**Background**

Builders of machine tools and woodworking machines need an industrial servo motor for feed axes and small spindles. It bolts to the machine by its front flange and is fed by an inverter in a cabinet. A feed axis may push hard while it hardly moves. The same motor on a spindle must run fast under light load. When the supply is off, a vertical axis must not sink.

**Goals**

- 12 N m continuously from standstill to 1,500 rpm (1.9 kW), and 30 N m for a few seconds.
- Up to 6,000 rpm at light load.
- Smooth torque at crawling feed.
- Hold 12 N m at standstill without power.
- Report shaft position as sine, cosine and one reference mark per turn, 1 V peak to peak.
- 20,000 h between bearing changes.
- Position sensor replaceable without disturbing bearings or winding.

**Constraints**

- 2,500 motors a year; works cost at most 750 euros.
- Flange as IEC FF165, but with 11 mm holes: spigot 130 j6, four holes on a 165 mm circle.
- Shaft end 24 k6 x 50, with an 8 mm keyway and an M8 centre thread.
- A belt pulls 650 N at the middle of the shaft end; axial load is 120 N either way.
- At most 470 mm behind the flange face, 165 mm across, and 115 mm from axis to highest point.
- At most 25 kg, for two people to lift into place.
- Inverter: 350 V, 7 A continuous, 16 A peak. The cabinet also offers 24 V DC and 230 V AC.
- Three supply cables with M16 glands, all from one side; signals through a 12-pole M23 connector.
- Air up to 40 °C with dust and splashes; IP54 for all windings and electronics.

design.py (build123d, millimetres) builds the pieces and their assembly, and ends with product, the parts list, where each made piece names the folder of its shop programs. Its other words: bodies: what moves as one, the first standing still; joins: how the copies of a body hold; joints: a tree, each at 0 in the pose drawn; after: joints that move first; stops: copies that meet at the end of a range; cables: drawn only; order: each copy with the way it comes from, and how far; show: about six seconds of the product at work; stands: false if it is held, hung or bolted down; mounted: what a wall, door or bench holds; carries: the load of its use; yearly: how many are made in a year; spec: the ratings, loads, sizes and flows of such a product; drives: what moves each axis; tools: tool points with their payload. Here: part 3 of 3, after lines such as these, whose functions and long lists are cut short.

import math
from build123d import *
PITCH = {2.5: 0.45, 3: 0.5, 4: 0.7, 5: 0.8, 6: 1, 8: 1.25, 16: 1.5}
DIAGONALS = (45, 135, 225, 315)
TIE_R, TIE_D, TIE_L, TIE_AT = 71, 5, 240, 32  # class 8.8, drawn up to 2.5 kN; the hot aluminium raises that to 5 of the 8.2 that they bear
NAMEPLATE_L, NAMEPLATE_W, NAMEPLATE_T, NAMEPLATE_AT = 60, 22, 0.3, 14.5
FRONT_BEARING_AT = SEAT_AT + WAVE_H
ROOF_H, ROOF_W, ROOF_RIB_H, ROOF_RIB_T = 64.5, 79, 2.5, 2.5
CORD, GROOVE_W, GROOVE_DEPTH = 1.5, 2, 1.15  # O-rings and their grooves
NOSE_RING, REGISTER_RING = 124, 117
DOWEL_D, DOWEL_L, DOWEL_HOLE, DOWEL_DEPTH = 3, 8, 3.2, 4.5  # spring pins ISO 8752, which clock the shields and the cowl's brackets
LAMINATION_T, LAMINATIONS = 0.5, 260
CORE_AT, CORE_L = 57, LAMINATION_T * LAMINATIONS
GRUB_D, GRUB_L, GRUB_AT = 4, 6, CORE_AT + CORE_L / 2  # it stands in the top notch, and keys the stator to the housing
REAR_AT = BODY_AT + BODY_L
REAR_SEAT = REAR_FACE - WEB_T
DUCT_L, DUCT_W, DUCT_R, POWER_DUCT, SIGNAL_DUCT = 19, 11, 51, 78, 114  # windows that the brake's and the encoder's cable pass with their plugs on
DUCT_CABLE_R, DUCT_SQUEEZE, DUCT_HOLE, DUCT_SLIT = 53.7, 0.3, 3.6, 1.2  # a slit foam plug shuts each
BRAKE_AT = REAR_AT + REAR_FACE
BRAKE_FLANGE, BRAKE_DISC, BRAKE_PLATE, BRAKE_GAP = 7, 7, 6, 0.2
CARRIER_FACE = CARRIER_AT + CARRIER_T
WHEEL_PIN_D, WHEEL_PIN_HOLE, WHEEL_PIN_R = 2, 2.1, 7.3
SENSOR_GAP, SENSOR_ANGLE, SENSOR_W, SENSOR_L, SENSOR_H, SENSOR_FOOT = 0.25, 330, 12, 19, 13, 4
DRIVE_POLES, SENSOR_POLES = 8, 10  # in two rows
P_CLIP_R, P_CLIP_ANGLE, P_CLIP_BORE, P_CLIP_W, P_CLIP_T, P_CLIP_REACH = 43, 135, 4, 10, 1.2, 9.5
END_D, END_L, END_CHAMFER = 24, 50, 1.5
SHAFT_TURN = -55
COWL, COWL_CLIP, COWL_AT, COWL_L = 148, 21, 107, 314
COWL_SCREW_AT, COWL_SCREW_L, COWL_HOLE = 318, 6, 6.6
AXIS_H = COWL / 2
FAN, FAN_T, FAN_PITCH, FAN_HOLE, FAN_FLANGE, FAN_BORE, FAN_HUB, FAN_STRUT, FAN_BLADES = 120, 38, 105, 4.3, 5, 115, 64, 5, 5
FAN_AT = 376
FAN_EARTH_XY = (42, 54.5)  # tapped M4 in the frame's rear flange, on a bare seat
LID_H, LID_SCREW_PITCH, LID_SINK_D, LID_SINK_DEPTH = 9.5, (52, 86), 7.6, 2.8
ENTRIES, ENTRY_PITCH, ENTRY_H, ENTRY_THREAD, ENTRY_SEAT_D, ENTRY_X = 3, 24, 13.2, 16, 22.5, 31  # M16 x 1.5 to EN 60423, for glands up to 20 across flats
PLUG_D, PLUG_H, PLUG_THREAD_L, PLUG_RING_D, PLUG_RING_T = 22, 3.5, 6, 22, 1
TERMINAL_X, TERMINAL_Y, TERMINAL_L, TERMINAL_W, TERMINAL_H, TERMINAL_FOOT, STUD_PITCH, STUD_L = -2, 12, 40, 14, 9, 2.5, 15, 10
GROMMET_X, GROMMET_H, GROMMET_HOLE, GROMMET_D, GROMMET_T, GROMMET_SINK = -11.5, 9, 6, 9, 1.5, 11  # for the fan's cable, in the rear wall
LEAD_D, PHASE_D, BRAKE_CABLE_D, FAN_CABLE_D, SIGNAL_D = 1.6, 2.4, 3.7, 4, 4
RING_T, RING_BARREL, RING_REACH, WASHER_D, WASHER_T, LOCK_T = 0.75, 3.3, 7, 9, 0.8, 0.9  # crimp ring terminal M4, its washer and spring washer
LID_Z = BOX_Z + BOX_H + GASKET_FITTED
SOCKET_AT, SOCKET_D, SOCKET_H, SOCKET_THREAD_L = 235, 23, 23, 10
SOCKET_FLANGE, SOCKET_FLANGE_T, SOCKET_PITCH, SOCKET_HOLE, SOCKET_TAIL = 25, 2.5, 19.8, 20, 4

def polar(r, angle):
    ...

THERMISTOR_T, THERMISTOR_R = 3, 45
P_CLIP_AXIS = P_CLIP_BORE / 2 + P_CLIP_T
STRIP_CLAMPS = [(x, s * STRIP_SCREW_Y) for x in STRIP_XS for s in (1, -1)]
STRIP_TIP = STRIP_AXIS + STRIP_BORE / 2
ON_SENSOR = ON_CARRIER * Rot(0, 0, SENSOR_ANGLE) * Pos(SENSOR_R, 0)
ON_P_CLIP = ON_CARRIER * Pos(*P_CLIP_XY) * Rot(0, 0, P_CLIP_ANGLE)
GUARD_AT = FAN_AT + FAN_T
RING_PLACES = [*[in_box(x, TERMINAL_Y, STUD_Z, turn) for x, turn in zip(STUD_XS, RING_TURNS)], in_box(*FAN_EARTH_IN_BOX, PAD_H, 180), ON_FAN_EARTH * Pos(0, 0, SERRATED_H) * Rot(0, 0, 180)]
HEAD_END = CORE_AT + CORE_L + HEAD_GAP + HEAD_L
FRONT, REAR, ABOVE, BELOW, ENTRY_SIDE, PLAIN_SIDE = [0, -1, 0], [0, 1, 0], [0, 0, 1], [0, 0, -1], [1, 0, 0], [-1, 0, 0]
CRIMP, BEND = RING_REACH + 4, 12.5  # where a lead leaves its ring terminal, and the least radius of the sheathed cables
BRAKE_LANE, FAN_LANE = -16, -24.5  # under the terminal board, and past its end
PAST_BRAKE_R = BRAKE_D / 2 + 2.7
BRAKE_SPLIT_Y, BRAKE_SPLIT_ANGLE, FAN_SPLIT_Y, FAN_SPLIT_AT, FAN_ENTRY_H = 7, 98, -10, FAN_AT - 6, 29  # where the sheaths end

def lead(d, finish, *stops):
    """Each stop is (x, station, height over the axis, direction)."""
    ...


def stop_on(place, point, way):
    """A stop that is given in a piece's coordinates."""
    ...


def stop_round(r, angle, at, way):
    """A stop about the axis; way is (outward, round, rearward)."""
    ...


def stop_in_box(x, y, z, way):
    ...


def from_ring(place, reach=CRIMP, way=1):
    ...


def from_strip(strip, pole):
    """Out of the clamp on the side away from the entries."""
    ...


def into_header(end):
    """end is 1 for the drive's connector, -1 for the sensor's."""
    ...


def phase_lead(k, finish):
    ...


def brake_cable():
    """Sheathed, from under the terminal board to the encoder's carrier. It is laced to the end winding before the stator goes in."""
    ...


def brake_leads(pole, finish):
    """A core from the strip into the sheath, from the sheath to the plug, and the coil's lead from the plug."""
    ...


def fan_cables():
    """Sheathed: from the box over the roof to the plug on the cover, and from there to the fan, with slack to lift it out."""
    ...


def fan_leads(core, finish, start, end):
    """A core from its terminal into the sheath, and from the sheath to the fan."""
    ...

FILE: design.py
def thermistor_lead(k):
    """Its loop lets the socket be lifted off the roof, and is too short to reach the shaft."""
    x, at, h = 1.4 * k - 0.7, HEAD_END + THERMISTOR_T, THERMISTOR_R
    plane = at + 5.5 - x
    return lead(1.2, "white plastic", (x, at, h, REAR), (5.5, plane, h - 0.5, [1, 0, -0.1]), (19, plane, h - 2, ENTRY_SIDE), (24, plane, h + 3, ABOVE), (19, plane, h + 8, PLAIN_SIDE),
                (6, plane + 2, h + 9.5, [-1, 0.2, 0]), (0, plane + 3, ROOF_H - SOCKET_TAIL, ABOVE))

# ---------------------------------------------------------------- product


def copies(name, count, first=1):
    return [f"{name}-{k}" for k in range(first, first + count)]


def put(names, way=None, travel=None, **more):
    return {"put": [names] if isinstance(names, str) else names, **({"from": way, "travel": travel} if way else {}), **more}


def stack(names):
    return [put(names[0]), *[put(name, REAR, 2) for name in names[1:]]]


def ends(names):
    return names[0], names[-1]


def bought(name, material, finish, grams, **more):
    return {"bought": name, "material": material, "finish": finish, "grams": grams, **more}


def thread(d, male, start, end, at=(0, 0)):
    return {"male": male, "d": d, "pitch": PITCH[d], "from": [*at, start], "to": [*at, end]}


STATOR_STACK, ROTOR_STACK = copies("Stator lamination", LAMINATIONS), copies("Rotor lamination", LAMINATIONS)
BEARING = "deep-groove ball bearing 6205-2RS C3, 25 x 52 x 15, fkm seals, polyurea grease, 150 C"
BRAKE = "spring-applied holding brake 16 N m, 24 V, 25 W, bore 20, 103 x 49.8, flange, class F, 6000 rpm"
FAN_UNIT = "mains axial fan 120 x 120 x 38, 230 V, 160 m3/h"
SOCKET = "circular signal connector M23, 12 poles, flange 25 x 25, 160 V, 7 A"
TERMINALS = "motor terminal board, 3 studs M4, 630 V, 16 A"
STRIP = "terminal strip, 2 poles, 2.5 mm2, 450 V, 24 A"
RING = "crimp ring terminal M4, red, 0.5-1.5 mm2, polyamide sleeve, 105 C"
BLACK, EARTH = "#2b2c2e paint", "green and yellow plastic"
OUTWARD = [[-polar(1, a)[0], 0, polar(1, a)[1]] for a in DIAGONALS]

product = {
    "name": "Forced-air asynchronous servo motor, 12 N m, with brake and encoder",
    "yearly": 2500,
    "pieces": {
        "Housing": {"folder": "housing", "material": "aluminium 6063-T6", "finish": BLACK},
        "Front shield": {"folder": "front_shield", "material": "aluminium A356", "finish": "#8e908e cast aluminium"},  # the face is bare; rim and neck are painted black
        "Rear shield": {"folder": "rear_shield", "material": "aluminium A380", "finish": "cast aluminium"},
        "Rear cover": {"folder": "rear_cover", "material": "aluminium A380", "finish": "cast aluminium"},
        "Stator lamination": {"folder": "stator_lamination", "material": "electrical steel M400-50A", "finish": "dark grey steel"},
        "Rotor lamination": {"folder": "rotor_lamination", "material": "electrical steel M400-50A", "finish": "dark grey steel"},
        "Cage": {"folder": "cage", "material": "aluminium A380", "finish": "aluminium"},
        "Shaft": {"folder": "shaft", "material": "steel C45", "finish": "bright steel"},
        "Encoder wheel": {"folder": "encoder_wheel", "material": "free-cutting steel 11SMnPb30", "finish": "bright steel"},
        "Bearing retainer": {"folder": "bearing_retainer", "material": "mild steel S235", "finish": "zinc steel"},
        "Encoder carrier": {"folder": "encoder_carrier", "material": "mild steel S235", "finish": "zinc steel"},
        "Amplifier board": {"folder": "amplifier_board", "material": "FR4", "finish": "green"},
        "Cowl left": {"folder": "cowl_left", "material": "steel DC01", "finish": BLACK},
        "Cowl right": {"folder": "cowl_right", "material": "steel DC01", "finish": BLACK},
        "Fan plate": {"folder": "fan_plate", "material": "steel DC01", "finish": BLACK},
        "Cowl bracket": {"folder": "cowl_bracket", "material": "steel DC01", "finish": "zinc steel"},
        "Terminal box": {"folder": "terminal_box", "material": "aluminium A380", "finish": BLACK},
        "Lid": {"folder": "lid", "material": "aluminium A380", "finish": BLACK},
        "Foot gasket": {"folder": "foot_gasket", "material": "foam", "finish": "black foam"},  # closed-cell EPDM, for 120 C
        "Lid gasket": {"folder": "lid_gasket", "material": "foam", "finish": "black foam"},
        "Duct seal": {"folder": "duct_seal", "material": "foam", "finish": "black foam"},
        "Cowl pad": {"folder": "cowl_pad", "material": "felt", "finish": "black felt"},
        "Rating plate": bought(f"blank self-adhesive rating plate {NAMEPLATE_L} x {NAMEPLATE_W} x {NAMEPLATE_T}, anodised", "aluminium", "aluminium", 1.1, flexible=True),
        "Winding": bought("enamelled copper wire 0.8 and 0.85 in parallel, class F, with slot liners, wedges, phase separators and taped ends, wound as 3 phases in star, 4 poles, 26 turns a slot, 350 V, 7 A",
                          "copper", "copper", 2300),
        "Thermistor": bought("PTC thermistor 155 C for windings, DIN 44081", "ceramic in sleeve", "white plastic", 1),
        "Stator grub screw": {"bought": f"ISO4026 M{GRUB_D}x{GRUB_L}"},
        "Bearing inner ring": {"bought": BEARING, "material": "bearing steel 100Cr6", "finish": "bright steel"},
        "Bearing outer ring": {"bought": BEARING, "material": "bearing steel 100Cr6", "finish": "bright steel"},
        "Wave washer": bought("wave spring washer for bearing 6205, 51.6 x 43.5 x 0.6, 100 N", "spring steel", "bright steel", 2.85, flexible=True),
        "Shaft seal": bought("rotary shaft seal 25 x 35 x 7, type A, fkm", "rubber FKM", "black rubber", 7),
        "Front O-ring": {"bought": f"ORING {NOSE_RING}x{CORD}"},
        "Rear O-ring": {"bought": f"ORING {REGISTER_RING}x{CORD}"},
        "Dowel": bought(f"slotted spring pin ISO 8752 {DOWEL_D} x {DOWEL_L}, heavy duty, 6.32 kN", "spring steel", "blackened spring steel", 0.26, flexible=True),
        "Wheel pin": bought(f"slotted spring pin ISO 8752 {WHEEL_PIN_D} x {DOWEL_L}, heavy duty, 2.82 kN", "spring steel", "blackened spring steel", 0.12, flexible=True),
        "Tie rod": bought(f"threaded rod DIN 976 M{TIE_D} x {TIE_L}, class 8.8", "steel 8.8", "blackened steel", 30, threads=[thread(TIE_D, True, 0, -TIE_L)]),
        "Tie washer": {"bought": f"ISO7089 M{TIE_D}", "finish": "blackened steel"},
        "Tie nut": {"bought": f"ISO4032 M{TIE_D}", "finish": "blackened steel"},
        "Retainer screw": {"bought": "ISO4762 M4x10"},
        "Bearing circlip": bought("shaft circlip DIN 471 25 x 1.2, groove 23.9 x 1.3", "spring steel", "blackened spring steel", 1.8),
        "Sensor head": bought("magnetoresistive tooth sensor, module 0.5, sine, cosine and reference track, with bias magnet, potted, 125 C, 5 V, 15 mA", "PBT-GF30", "black plastic", 9),
        "Wheel screw": {"bought": "ISO4762 M6x16"},
        "Encoder screw": {"bought": "ISO4762 M3x8"},
        "Board spacer": bought("round spacer M3 x 3, bore 3.2, outside 6, aluminium", "aluminium", "aluminium", 0.16),
        "Cable clip": bought("nylon P-clip 4 mm, 10 wide, M4, black, heat-stabilised for 125 C", "pa6", "black plastic", 0.5, flexible=True),
        "Clip washer": {"bought": "ISO7089 M4"},
        "Clip screw": {"bought": "ISO4762 M4x8"},
        "Roof clip screw": {"bought": "ISO7045 M4x8"},
        "Brake plug": bought("keyed and latched plug and socket with fixing foot, 2 poles, 125 C, 250 V, 4 A", "pa6", "white plastic", 2),
        "Fan plug": bought("keyed and latched plug and socket with fixing foot, 3 poles, sealed IP67, 125 C, 250 V, 4 A", "pa6", "black plastic", 3),
        "Plug screw": {"bought": "ISO4762 M3x6"},
        "Drive connector": bought(f"keyed and latched header and plug Harwin Datamate L-Tek, {DRIVE_POLES} poles, gilt, 125 C, 120 V, 2 A", "PPS-GF40", "black plastic", 0.9),
        "Sensor connector": bought(f"keyed and latched header and plug Harwin Datamate L-Tek, {SENSOR_POLES} poles, gilt, 125 C, 120 V, 2 A", "PPS-GF40", "black plastic", 1.1),
        "Brake key": bought("parallel key DIN6885 A 6 x 6 x 14, steel C45", "steel C45", "bright steel", 3.6),
        "Brake body": bought(BRAKE, "mild steel S235", "zinc steel", 1439),
        "Brake armature": bought(BRAKE, "mild steel S235", "nitrided grey steel", 348),
        "Brake disc": bought(BRAKE, "steel hub, aluminium disc with linings", "black linings", 144),
        "Brake screw": {"bought": "ISO4762 M5x65"},
        "Brake circlip": bought("shaft circlip DIN 471 20 x 1.2, groove 19 x 1.3", "spring steel", "blackened spring steel", 1.3),
        "Cover screw": {"bought": "ISO4762 M4x10"},
        "Clinch nut": {"bought": "CLINCH M5"},
        "Cowl screw": bought(f"slotted pan head screw ISO 1580 M5 x {COWL_SCREW_L}", "steel", "zinc steel", 2.2, threads=[thread(5, True, 0, -COWL_SCREW_L)]),
        "Fan frame": bought(FAN_UNIT, "die-cast aluminium", "black paint", 341, threads=[thread(4, False, FAN_T - FAN_FLANGE, FAN_T, at=FAN_EARTH_XY)]),
        "Fan rotor": bought(FAN_UNIT, "steel hub with pa6 blades", "dark grey plastic", 209),
        "Fan guard": bought("wire finger guard for a 120 mm fan", "steel", "chrome", 35),
        "Fan screw": {"bought": "ISO4762 M4x45"},
        "Fan nut": {"bought": "CLINCH M4"},
        "Socket gasket": bought("flat gasket for a flange 25 x 25, 0.5 thick, fkm", "rubber FKM", "black rubber", 0.3),
        "Signal socket shell": bought(SOCKET, "brass", "nickel", 30),
        "Signal socket insert": bought(SOCKET, "PBT-GF30 with gilt pins", "#b8902c plastic", 7),
        "Socket screw": {"bought": "ISO4762 M2.5x6", "finish": "blackened steel"},
        "Foot washer": {"bought": "ISO7089 M4"},
        "Box screw": {"bought": "ISO4762 M4x10"},
        "Terminal board": bought(TERMINALS, "bakelite", "#4a2c20 plastic", 7),
        "Terminal stud": bought(TERMINALS, "brass", "brass", 2, threads=[thread(4, True, 0, STUD_L)]),
        "Terminal board screw": {"bought": "ISO7045 M3x8"},
        "Ring terminal": bought(RING, "copper, tinned", "tin", 0.56),
        "Ring terminal sleeve": bought(RING, "pa6", "red plastic", 0.08),
        "Terminal washer": {"bought": "ISO7089 M4", "finish": "brass"},
        "Spring washer": bought("spring lock washer M4, DIN 127 B, 4.1 x 7.6 x 0.9", "zinc steel", "zinc steel", 0.19),
        "Terminal nut": {"bought": "ISO4032 M4", "finish": "brass"},
        "Earth screw": {"bought": "ISO4762 M4x16"},
        "Fan earth screw": {"bought": "ISO7045 M4x8"},
        "Serrated washer": bought("serrated lock washer M4, DIN 6798 A, 4.3 x 8", "spring steel", "zinc steel", 0.2),
        "Grommet": bought(f"silicone sealing grommet, hole {GROMMET_HOLE}, wall {GROMMET_T}, tight on a cable of {FAN_CABLE_D}, 180 C", "silicone", "black rubber", 0.2),
        "Terminal strip": bought(STRIP, "pa6", "white plastic", 1.8),
        "Terminal strip tubes": bought(STRIP, "brass", "brass", 1.9, threads=[thread(2.5, False, STRIP_TIP, STRIP_TIP + 0.6, at=xy) for xy in STRIP_CLAMPS]),
        "Terminal strip clamps": bought(STRIP, "zinc steel", "zinc steel", 0.8, threads=[thread(2.5, True, STRIP_TIP, STRIP_TIP + 5, at=xy) for xy in STRIP_CLAMPS]),
        "Strip screw": {"bought": "ISO7045 M2.5x12"},
        "Lid screw": bought("slotted cheese head screw ISO 1207 M4 x 16", "steel", "blackened steel", 2, threads=[thread(4, True, 0, -16)]),
        "Plug sealing ring": bought("sealing ring 16 x 22 x 1, polyamide", "PA6", "light grey plastic", 0.1),
        "Blanking plug": bought("slotted blanking plug M16 x 1.5, head 22, IP54", "PA6-GF30", "black plastic", 3, threads=[thread(ENTRY_THREAD, True, 0, -PLUG_THREAD_L)]),
    },
    "bodies": {
        "frame": ["Housing-1"],
        "rotor": ["Shaft-1", *ROTOR_STACK, "Cage-1", *copies("Bearing inner ring", 2), "Encoder wheel-1", "Wheel pin-1", "Wheel screw-1", "Bearing circlip-1", "Brake key-1", "Brake disc-1", "Brake circlip-1"],
        "armature": ["Brake armature-1"],
        "impeller": ["Fan rotor-1"],
    },
    # Screws and tie nuts go in with medium thread locker, but for those of lid, terminals and earth, which have a gasket or a spring washer under them
    "joins": [
        *[[a, b, "glue"] for a, b in zip(STATOR_STACK, STATOR_STACK[1:])],  # bonding varnish
        *[[name, "Housing-1", "press"] for name in STATOR_STACK],  # the stack is shrunk in
        *[["Winding-1", name, "glue"] for name in (*ends(STATOR_STACK), "Thermistor-1")],  # impregnating resin, all along the slots
        *[[name, "Shaft-1", "press"] for name in ends(ROTOR_STACK)],  # the cast rotor is shrunk on at 350 C and every lamination is tight
        *[[name, "Shaft-1", "press"] for name in copies("Bearing inner ring", 2)],
        *[["Cage-1", name, "overmould"] for name in ROTOR_STACK],
        *[[name, "Shaft-1", "snap"] for name in ("Bearing circlip-1", "Brake circlip-1")],
        ["Shaft seal-1", "Front shield-1", "press"],
        *[[name, "Housing-1", "press"] for name in copies("Dowel", 2)],
        *[[name, "Rear shield-1", "press"] for name in copies("Dowel", 4, 3)],
        ["Wheel pin-1", "Shaft-1", "press"],
        *[[name, "Rear shield-1", "glue"] for name in copies("Duct seal", 2)],  # silicone adhesive
        *[[pad, half, "glue"] for pad, half in zip(copies("Cowl pad", 2), ("Cowl left-1", "Cowl right-1"))],  # self-adhesive
        ["Rating plate-1", "Front shield-1", "glue"],
        *[[nut, bracket, "press"] for nut, bracket in zip(copies("Clinch nut", 4), copies("Cowl bracket", 4))],
        *[[nut, "Fan plate-1", "press"] for nut in copies("Fan nut", 4)],
        *[[name, "Amplifier board-1", "solder"] for name in ("Drive connector-1", "Sensor connector-1")],
        ["Cowl left-1", "Cowl right-1", "weld"],  # TIG, butt seams
        *[["Fan plate-1", name, "weld"] for name in ("Cowl left-1", "Cowl right-1")],  # spot welds through the tabs
    ],
    "joints": [
        {"name": "brake", "type": "slide", "on": "frame", "moves": "armature", "at": [0, BRAKE_AT, AXIS_H], "axis": REAR, "range": [0, BRAKE_GAP]},
        {"name": "shaft", "type": "hinge", "on": "frame", "moves": "rotor", "at": [0, FRONT_BEARING_AT, AXIS_H], "axis": REAR, "after": {"brake": BRAKE_GAP}},
        {"name": "fan", "type": "hinge", "on": "frame", "moves": "impeller", "at": [0, FAN_AT, AXIS_H], "axis": REAR},  # no axis of the controller: its own motor runs at 2,700 rpm from the mains
    ],
    "stops": [{"joint": "brake", "at": 0, "between": ["Brake armature-1", "Brake disc-1"]}, {"joint": "brake", "at": BRAKE_GAP, "between": ["Brake armature-1", "Brake body-1"]}],
    "drives": [
        {"joint": "shaft", "by": ["Winding-1", "Cage-1"], "rated": 12, "peak": 30, "speed": 1500 * 6, "brake": True},  # at 1,500 rpm 12 N m takes 245 V and 7 A, 30 N m 330 V and 15.5 A; faster with a weakened field
    ],
    "tools": [{"on": "Shaft-1", "at": [0, -END_L / 2, AXIS_H], "payload_kg": 65}],
    # Rails, all from the cabinet, whose stop button takes the inverter's enable and the brake's 24 V away:
    #   inverter, 3 x 350 V, 7 A, 16 A peak: rear entry, studs U V W (16 A), leads of 1.5 mm2 to the winding, whose star point is inside
    #   protective earth: the earth screw, through a bare boss of the box and a serrated washer into the housing's bare thread
    #   brake output, 24 V, 1.04 A, with its varistor in the cabinet: middle entry, its own strip, sheathed FEP cable 2 x 0.5 (500 V, 180 C) through the rear shield to the brake's plug and coil
    #   fan, 230 V, 0.13 A, fused in the cabinet: front entry, its own strip and earth screw, sheathed FEP cable 3 x 0.5 through the grommet and the roof's clip to the fan's plug,
    #     and on to its motor and to the earth screw in its frame; with the plug's screw out the rear cover is free
    #   encoder input, 5 V, 40 mA: M23 socket, screened FEP cable of four pairs (A, B and R, each 1 V peak to peak into 120 ohm, and the supply) through the rear shield and the clip
    #     to J1 of the amplifier board; from J2 a screened FEP cable to the sensor head
    #   thermistor input, 2.5 V, 1 mA: M23 socket, two white leads to the PTC on the rear end winding
    "cables": [
        *[phase_lead(k, finish) for k, finish in enumerate(("black silicone", "brown silicone", "grey silicone"))],
        brake_cable(),
        *brake_leads(0, "red plastic"),
        *brake_leads(1, "white plastic"),
        *fan_cables(),
        *fan_leads(0, "blue plastic", from_strip(1, 1), [(LEAD_D, FAN_AT, FAN_ENTRY_H - 1, REAR)]),
        *fan_leads(1, "brown plastic", from_strip(1, 0), [(-LEAD_D, FAN_AT, FAN_ENTRY_H - 1, REAR)]),
        *fan_leads(2, EARTH, [from_ring(RING_PLACES[3]), from_ring(RING_PLACES[3], RING_REACH + 10), stop_in_box(FAN_LANE + 0.5, FAN_SPLIT_Y - 14, GROMMET_H + 2, REAR)],
                   [(0, FAN_AT + 1.7, FAN_HUB / 2 + 4, ABOVE), (0, FAN_AT + 1.7, FAN / 2 - 2.5, ABOVE), (0, FAN_AT + 7.2, FAN / 2 + 3, REAR), (-8, GUARD_AT - 3, FAN / 2 + 3, [-0.5, 1, 0]),
                    from_ring(RING_PLACES[4], 2 * CRIMP, -1), from_ring(RING_PLACES[4], way=-1)]),
        lead(SIGNAL_D, "grey plastic", (0, SOCKET_AT, ROOF_H - SOCKET_TAIL, BELOW), (11, SOCKET_AT + 6, ROOF_H - SOCKET_TAIL - BEND, [0.87, 0.5, 0]),
             *[stop_round(r, SIGNAL_DUCT, at, (0, 0, 1)) for r, at in ((DUCT_CABLE_R, REAR_AT + REAR_SEAT), (DUCT_CABLE_R, BRAKE_AT), (PAST_BRAKE_R, CARRIER_FACE - 10))],
             *[stop_on(ON_P_CLIP, (P_CLIP_REACH, s * P_CLIP_W / 2, P_CLIP_AXIS), (0, 1, 0)) for s in (-1, 1)],
             *into_header(1)),
        lead(SIGNAL_D, "grey plastic", stop_on(ON_SENSOR, (SENSOR_L / 2, 0, SENSOR_H), (0, 0, 1)), stop_on(ON_SENSOR, (SENSOR_L / 2 + 4, -BEND, SENSOR_H + BEND), (0.3, -1, 0)), *into_header(-1)),
        *[thermistor_lead(k) for k in (0, 1)],
    ],
    "order": [
        put("Housing-1"),
        put("Dowel-1", FRONT, 20),
        put("Dowel-2", REAR, 15),
        {"group": "stator", "steps": [*stack(STATOR_STACK), put("Winding-1", in_place="wound"), put("Thermistor-1", REAR, 10)]},
        put("@stator", FRONT, 190),
        put("Stator grub screw-1", ABOVE, 15),
        put("Socket gasket-1", ABOVE, 10),  # the socket is wired while the housing is open; its cable and the brake's hang out at the rear
        put(["Signal socket shell-1", "Signal socket insert-1"], ABOVE, 20),
        put(copies("Socket screw", 4), ABOVE, 35),
        {"group": "rear shield", "steps": [
            put("Rear shield-1"),
            put(copies("Rear O-ring", 2), in_place="opened"),
            put(copies("Dowel", 4, 3), REAR, 15),
            put(["Bearing outer ring-2", "Bearing inner ring-2"], FRONT, 25),
            put("Bearing retainer-1", FRONT, 15),
            put(copies("Retainer screw", 3), FRONT, 20)]},
        {"group": "rotor", "steps": [
            *stack(ROTOR_STACK),
            put("Cage-1", REAR, CORE_L + 20),  # it is cast into the stack
            put("Shaft-1", FRONT, 290),  # the core is now turned between the shaft's centres, and the rotor balanced
            put("Wheel pin-1", REAR, 10),
            put(["Bearing inner ring-1", "Bearing outer ring-1"], FRONT, 90),
            put("@rear shield", REAR, 100),
            put("Bearing circlip-1", REAR, 75)]},
        put("@rotor", REAR, 340),  # the two cables pass the shield's windows, plugs first
        put(copies("Duct seal", 2), REAR, 15),
        put("Front O-ring-1", in_place="opened"),
        {"group": "front shield", "steps": [put("Front shield-1"), put("Wave washer-1", REAR, 50), put("Rating plate-1", ABOVE, 15)]},
        put("@front shield", FRONT, 110),
        put("Shaft seal-1", FRONT, 65),
        put(copies("Tie rod", 4), REAR, 245),
        *[put(f"{name}-{k}", path=[[0, -8, 0], [30 * v for v in way]]) for name in ("Tie washer", "Tie nut") for k, way in enumerate(OUTWARD, 1)],
        *[step for k, way in enumerate(OUTWARD, 1) for step in (
            {"group": f"bracket {k}", "steps": [put(f"Cowl bracket-{k}"), put(f"Clinch nut-{k}", [-v for v in way], 10)]}, put(f"@bracket {k}", REAR, 20))],
        put(copies("Tie nut", 4, 5), REAR, 70),
        put("Brake key-1", [-polar(1, 90 + SHAFT_TURN)[0], 0, polar(1, 90 + SHAFT_TURN)[1]], 10),
        put(["Brake body-1", "Brake armature-1", "Brake disc-1"], REAR, 70),
        {"group": "carrier", "steps": [
            put("Encoder carrier-1"),
            put([*copies("Board spacer", 2), "Brake plug-1"], REAR, 10),
            {"group": "amplifier", "steps": [put("Amplifier board-1"), put(["Drive connector-1", "Sensor connector-1"], REAR, 10)]},
            put("@amplifier", REAR, 15),
            put([*copies("Encoder screw", 2, 3), "Plug screw-1"], REAR, 20)]},
        put("@carrier", REAR, 30),
        put(copies("Brake screw", 3), REAR, 75),
        put("Brake circlip-1", REAR, 45),
        put("Encoder wheel-1", REAR, 20),
        put("Wheel screw-1", REAR, 25),
        put("Sensor head-1", REAR, 20),
        put(copies("Encoder screw", 2), REAR, 20),
        *[put(name, REAR, 20) for name in ("Cable clip-1", "Clip washer-1", "Spring washer-7", "Clip screw-1")],
        put("Rear cover-1", REAR, 95),
        put(copies("Cover screw", 4), REAR, 90),
        put("Fan plug-1", REAR, 10),
        put("Plug screw-2", REAR, 15),
        put("Foot gasket-1", ABOVE, 10),
        put([*copies("Foot washer", 4), "Serrated washer-1"], ABOVE, 10),
        {"group": "box", "steps": [put("Terminal box-1"), put("Grommet-1", in_place="opened")]},
        put("@box", ABOVE, 30),
        put(copies("Box screw", 4), ABOVE, 35),
        put(["Terminal board-1", *copies("Terminal stud", 3)], ABOVE, 30),
        put(copies("Terminal board screw", 2), ABOVE, 30),
        *[put([f"Terminal strip-{k}", f"Terminal strip tubes-{k}", f"Terminal strip clamps-{k}"], ABOVE, 30) for k in (1, 2)],
        put(copies("Strip screw", 2), ABOVE, 30),
        *[put([f"Ring terminal-{k}", f"Ring terminal sleeve-{k}"], ABOVE, 25) for k in (4, 1, 2, 3)],
        *[put([*copies(name, 4), f"{name}-6"], ABOVE, 25) for name in ("Terminal washer", "Spring washer")],
        put([*copies("Terminal nut", 3), "Fan earth screw-1", "Earth screw-1"], ABOVE, 30),
        put("Cable clip-2", ABOVE, 15),
        put("Roof clip screw-1", ABOVE, 15),
        put("Lid gasket-1", ABOVE, 10),
        put("Lid-1", ABOVE, 15),
        put(copies("Lid screw", 4), ABOVE, 25),
        *[step for k in (1, 2, 3) for step in (
            {"group": f"plug {k}", "steps": [put(f"Blanking plug-{k}"), put(f"Plug sealing ring-{k}", PLAIN_SIDE, 10)]}, put(f"@plug {k}", ENTRY_SIDE, 12))],
        {"group": "cowl", "steps": [
            put("Cowl left-1"),
            put("Cowl right-1", ENTRY_SIDE, 20),
            {"group": "fan plate", "steps": [put("Fan plate-1"), put(copies("Fan nut", 4), FRONT, 20)]},
            put("@fan plate", REAR, 70),
            put("Cowl pad-1", ENTRY_SIDE, 10),
            put("Cowl pad-2", PLAIN_SIDE, 10)]},
        put("@cowl", REAR, 270),
        *[put(f"Cowl screw-{k}", way, 15) for k, way in enumerate(OUTWARD, 1)],
        {"group": "fan", "steps": [
            put(["Fan frame-1", "Fan rotor-1"]),
            *[put(names, REAR, 15) for names in ("Serrated washer-2", ["Ring terminal-5", "Ring terminal sleeve-5"], "Terminal washer-5", "Spring washer-5", "Fan earth screw-2")]]},
        put("@fan", REAR, 55),
        put("Fan guard-1", REAR, 15),
        put(copies("Fan screw", 4), REAR, 55),
    ],
    "show": [
        {"move": {"fan": 360, "brake": BRAKE_GAP}, "seconds": 0.6},
        {"move": {"shaft": 720, "fan": 1800}, "seconds": 2.2},
        {"move": {"shaft": 540, "fan": 2520}, "seconds": 1},
        {"move": {"shaft": 0, "fan": 3600}, "seconds": 1.7},
        {"move": {"brake": 0, "fan": 3960}, "seconds": 0.5},
    ],
    "carries": [{"on": ["Shaft-1"], "newtons": 650}],
    "stands": False,
    "mounted": ["Front shield-1"],
    "spec": {
        "grams": 22000,
        "size": [COWL, END_L + COWL_AT + COWL_L, LID_Z + LID_H],
        "mates": [["Front shield-1", "PCD 165"], ["Shaft-1", "M8"]],
        "volts": 350,
        "watts": 1900,  # at the shaft
        "ip": 54,
        "loads": [{"joint": "shaft", "newton_metres": 30}, {"on": "Shaft-1", "newtons": 650, "way": BELOW, "at": [0, -END_L / 2, AXIS_H]}],
    },
}
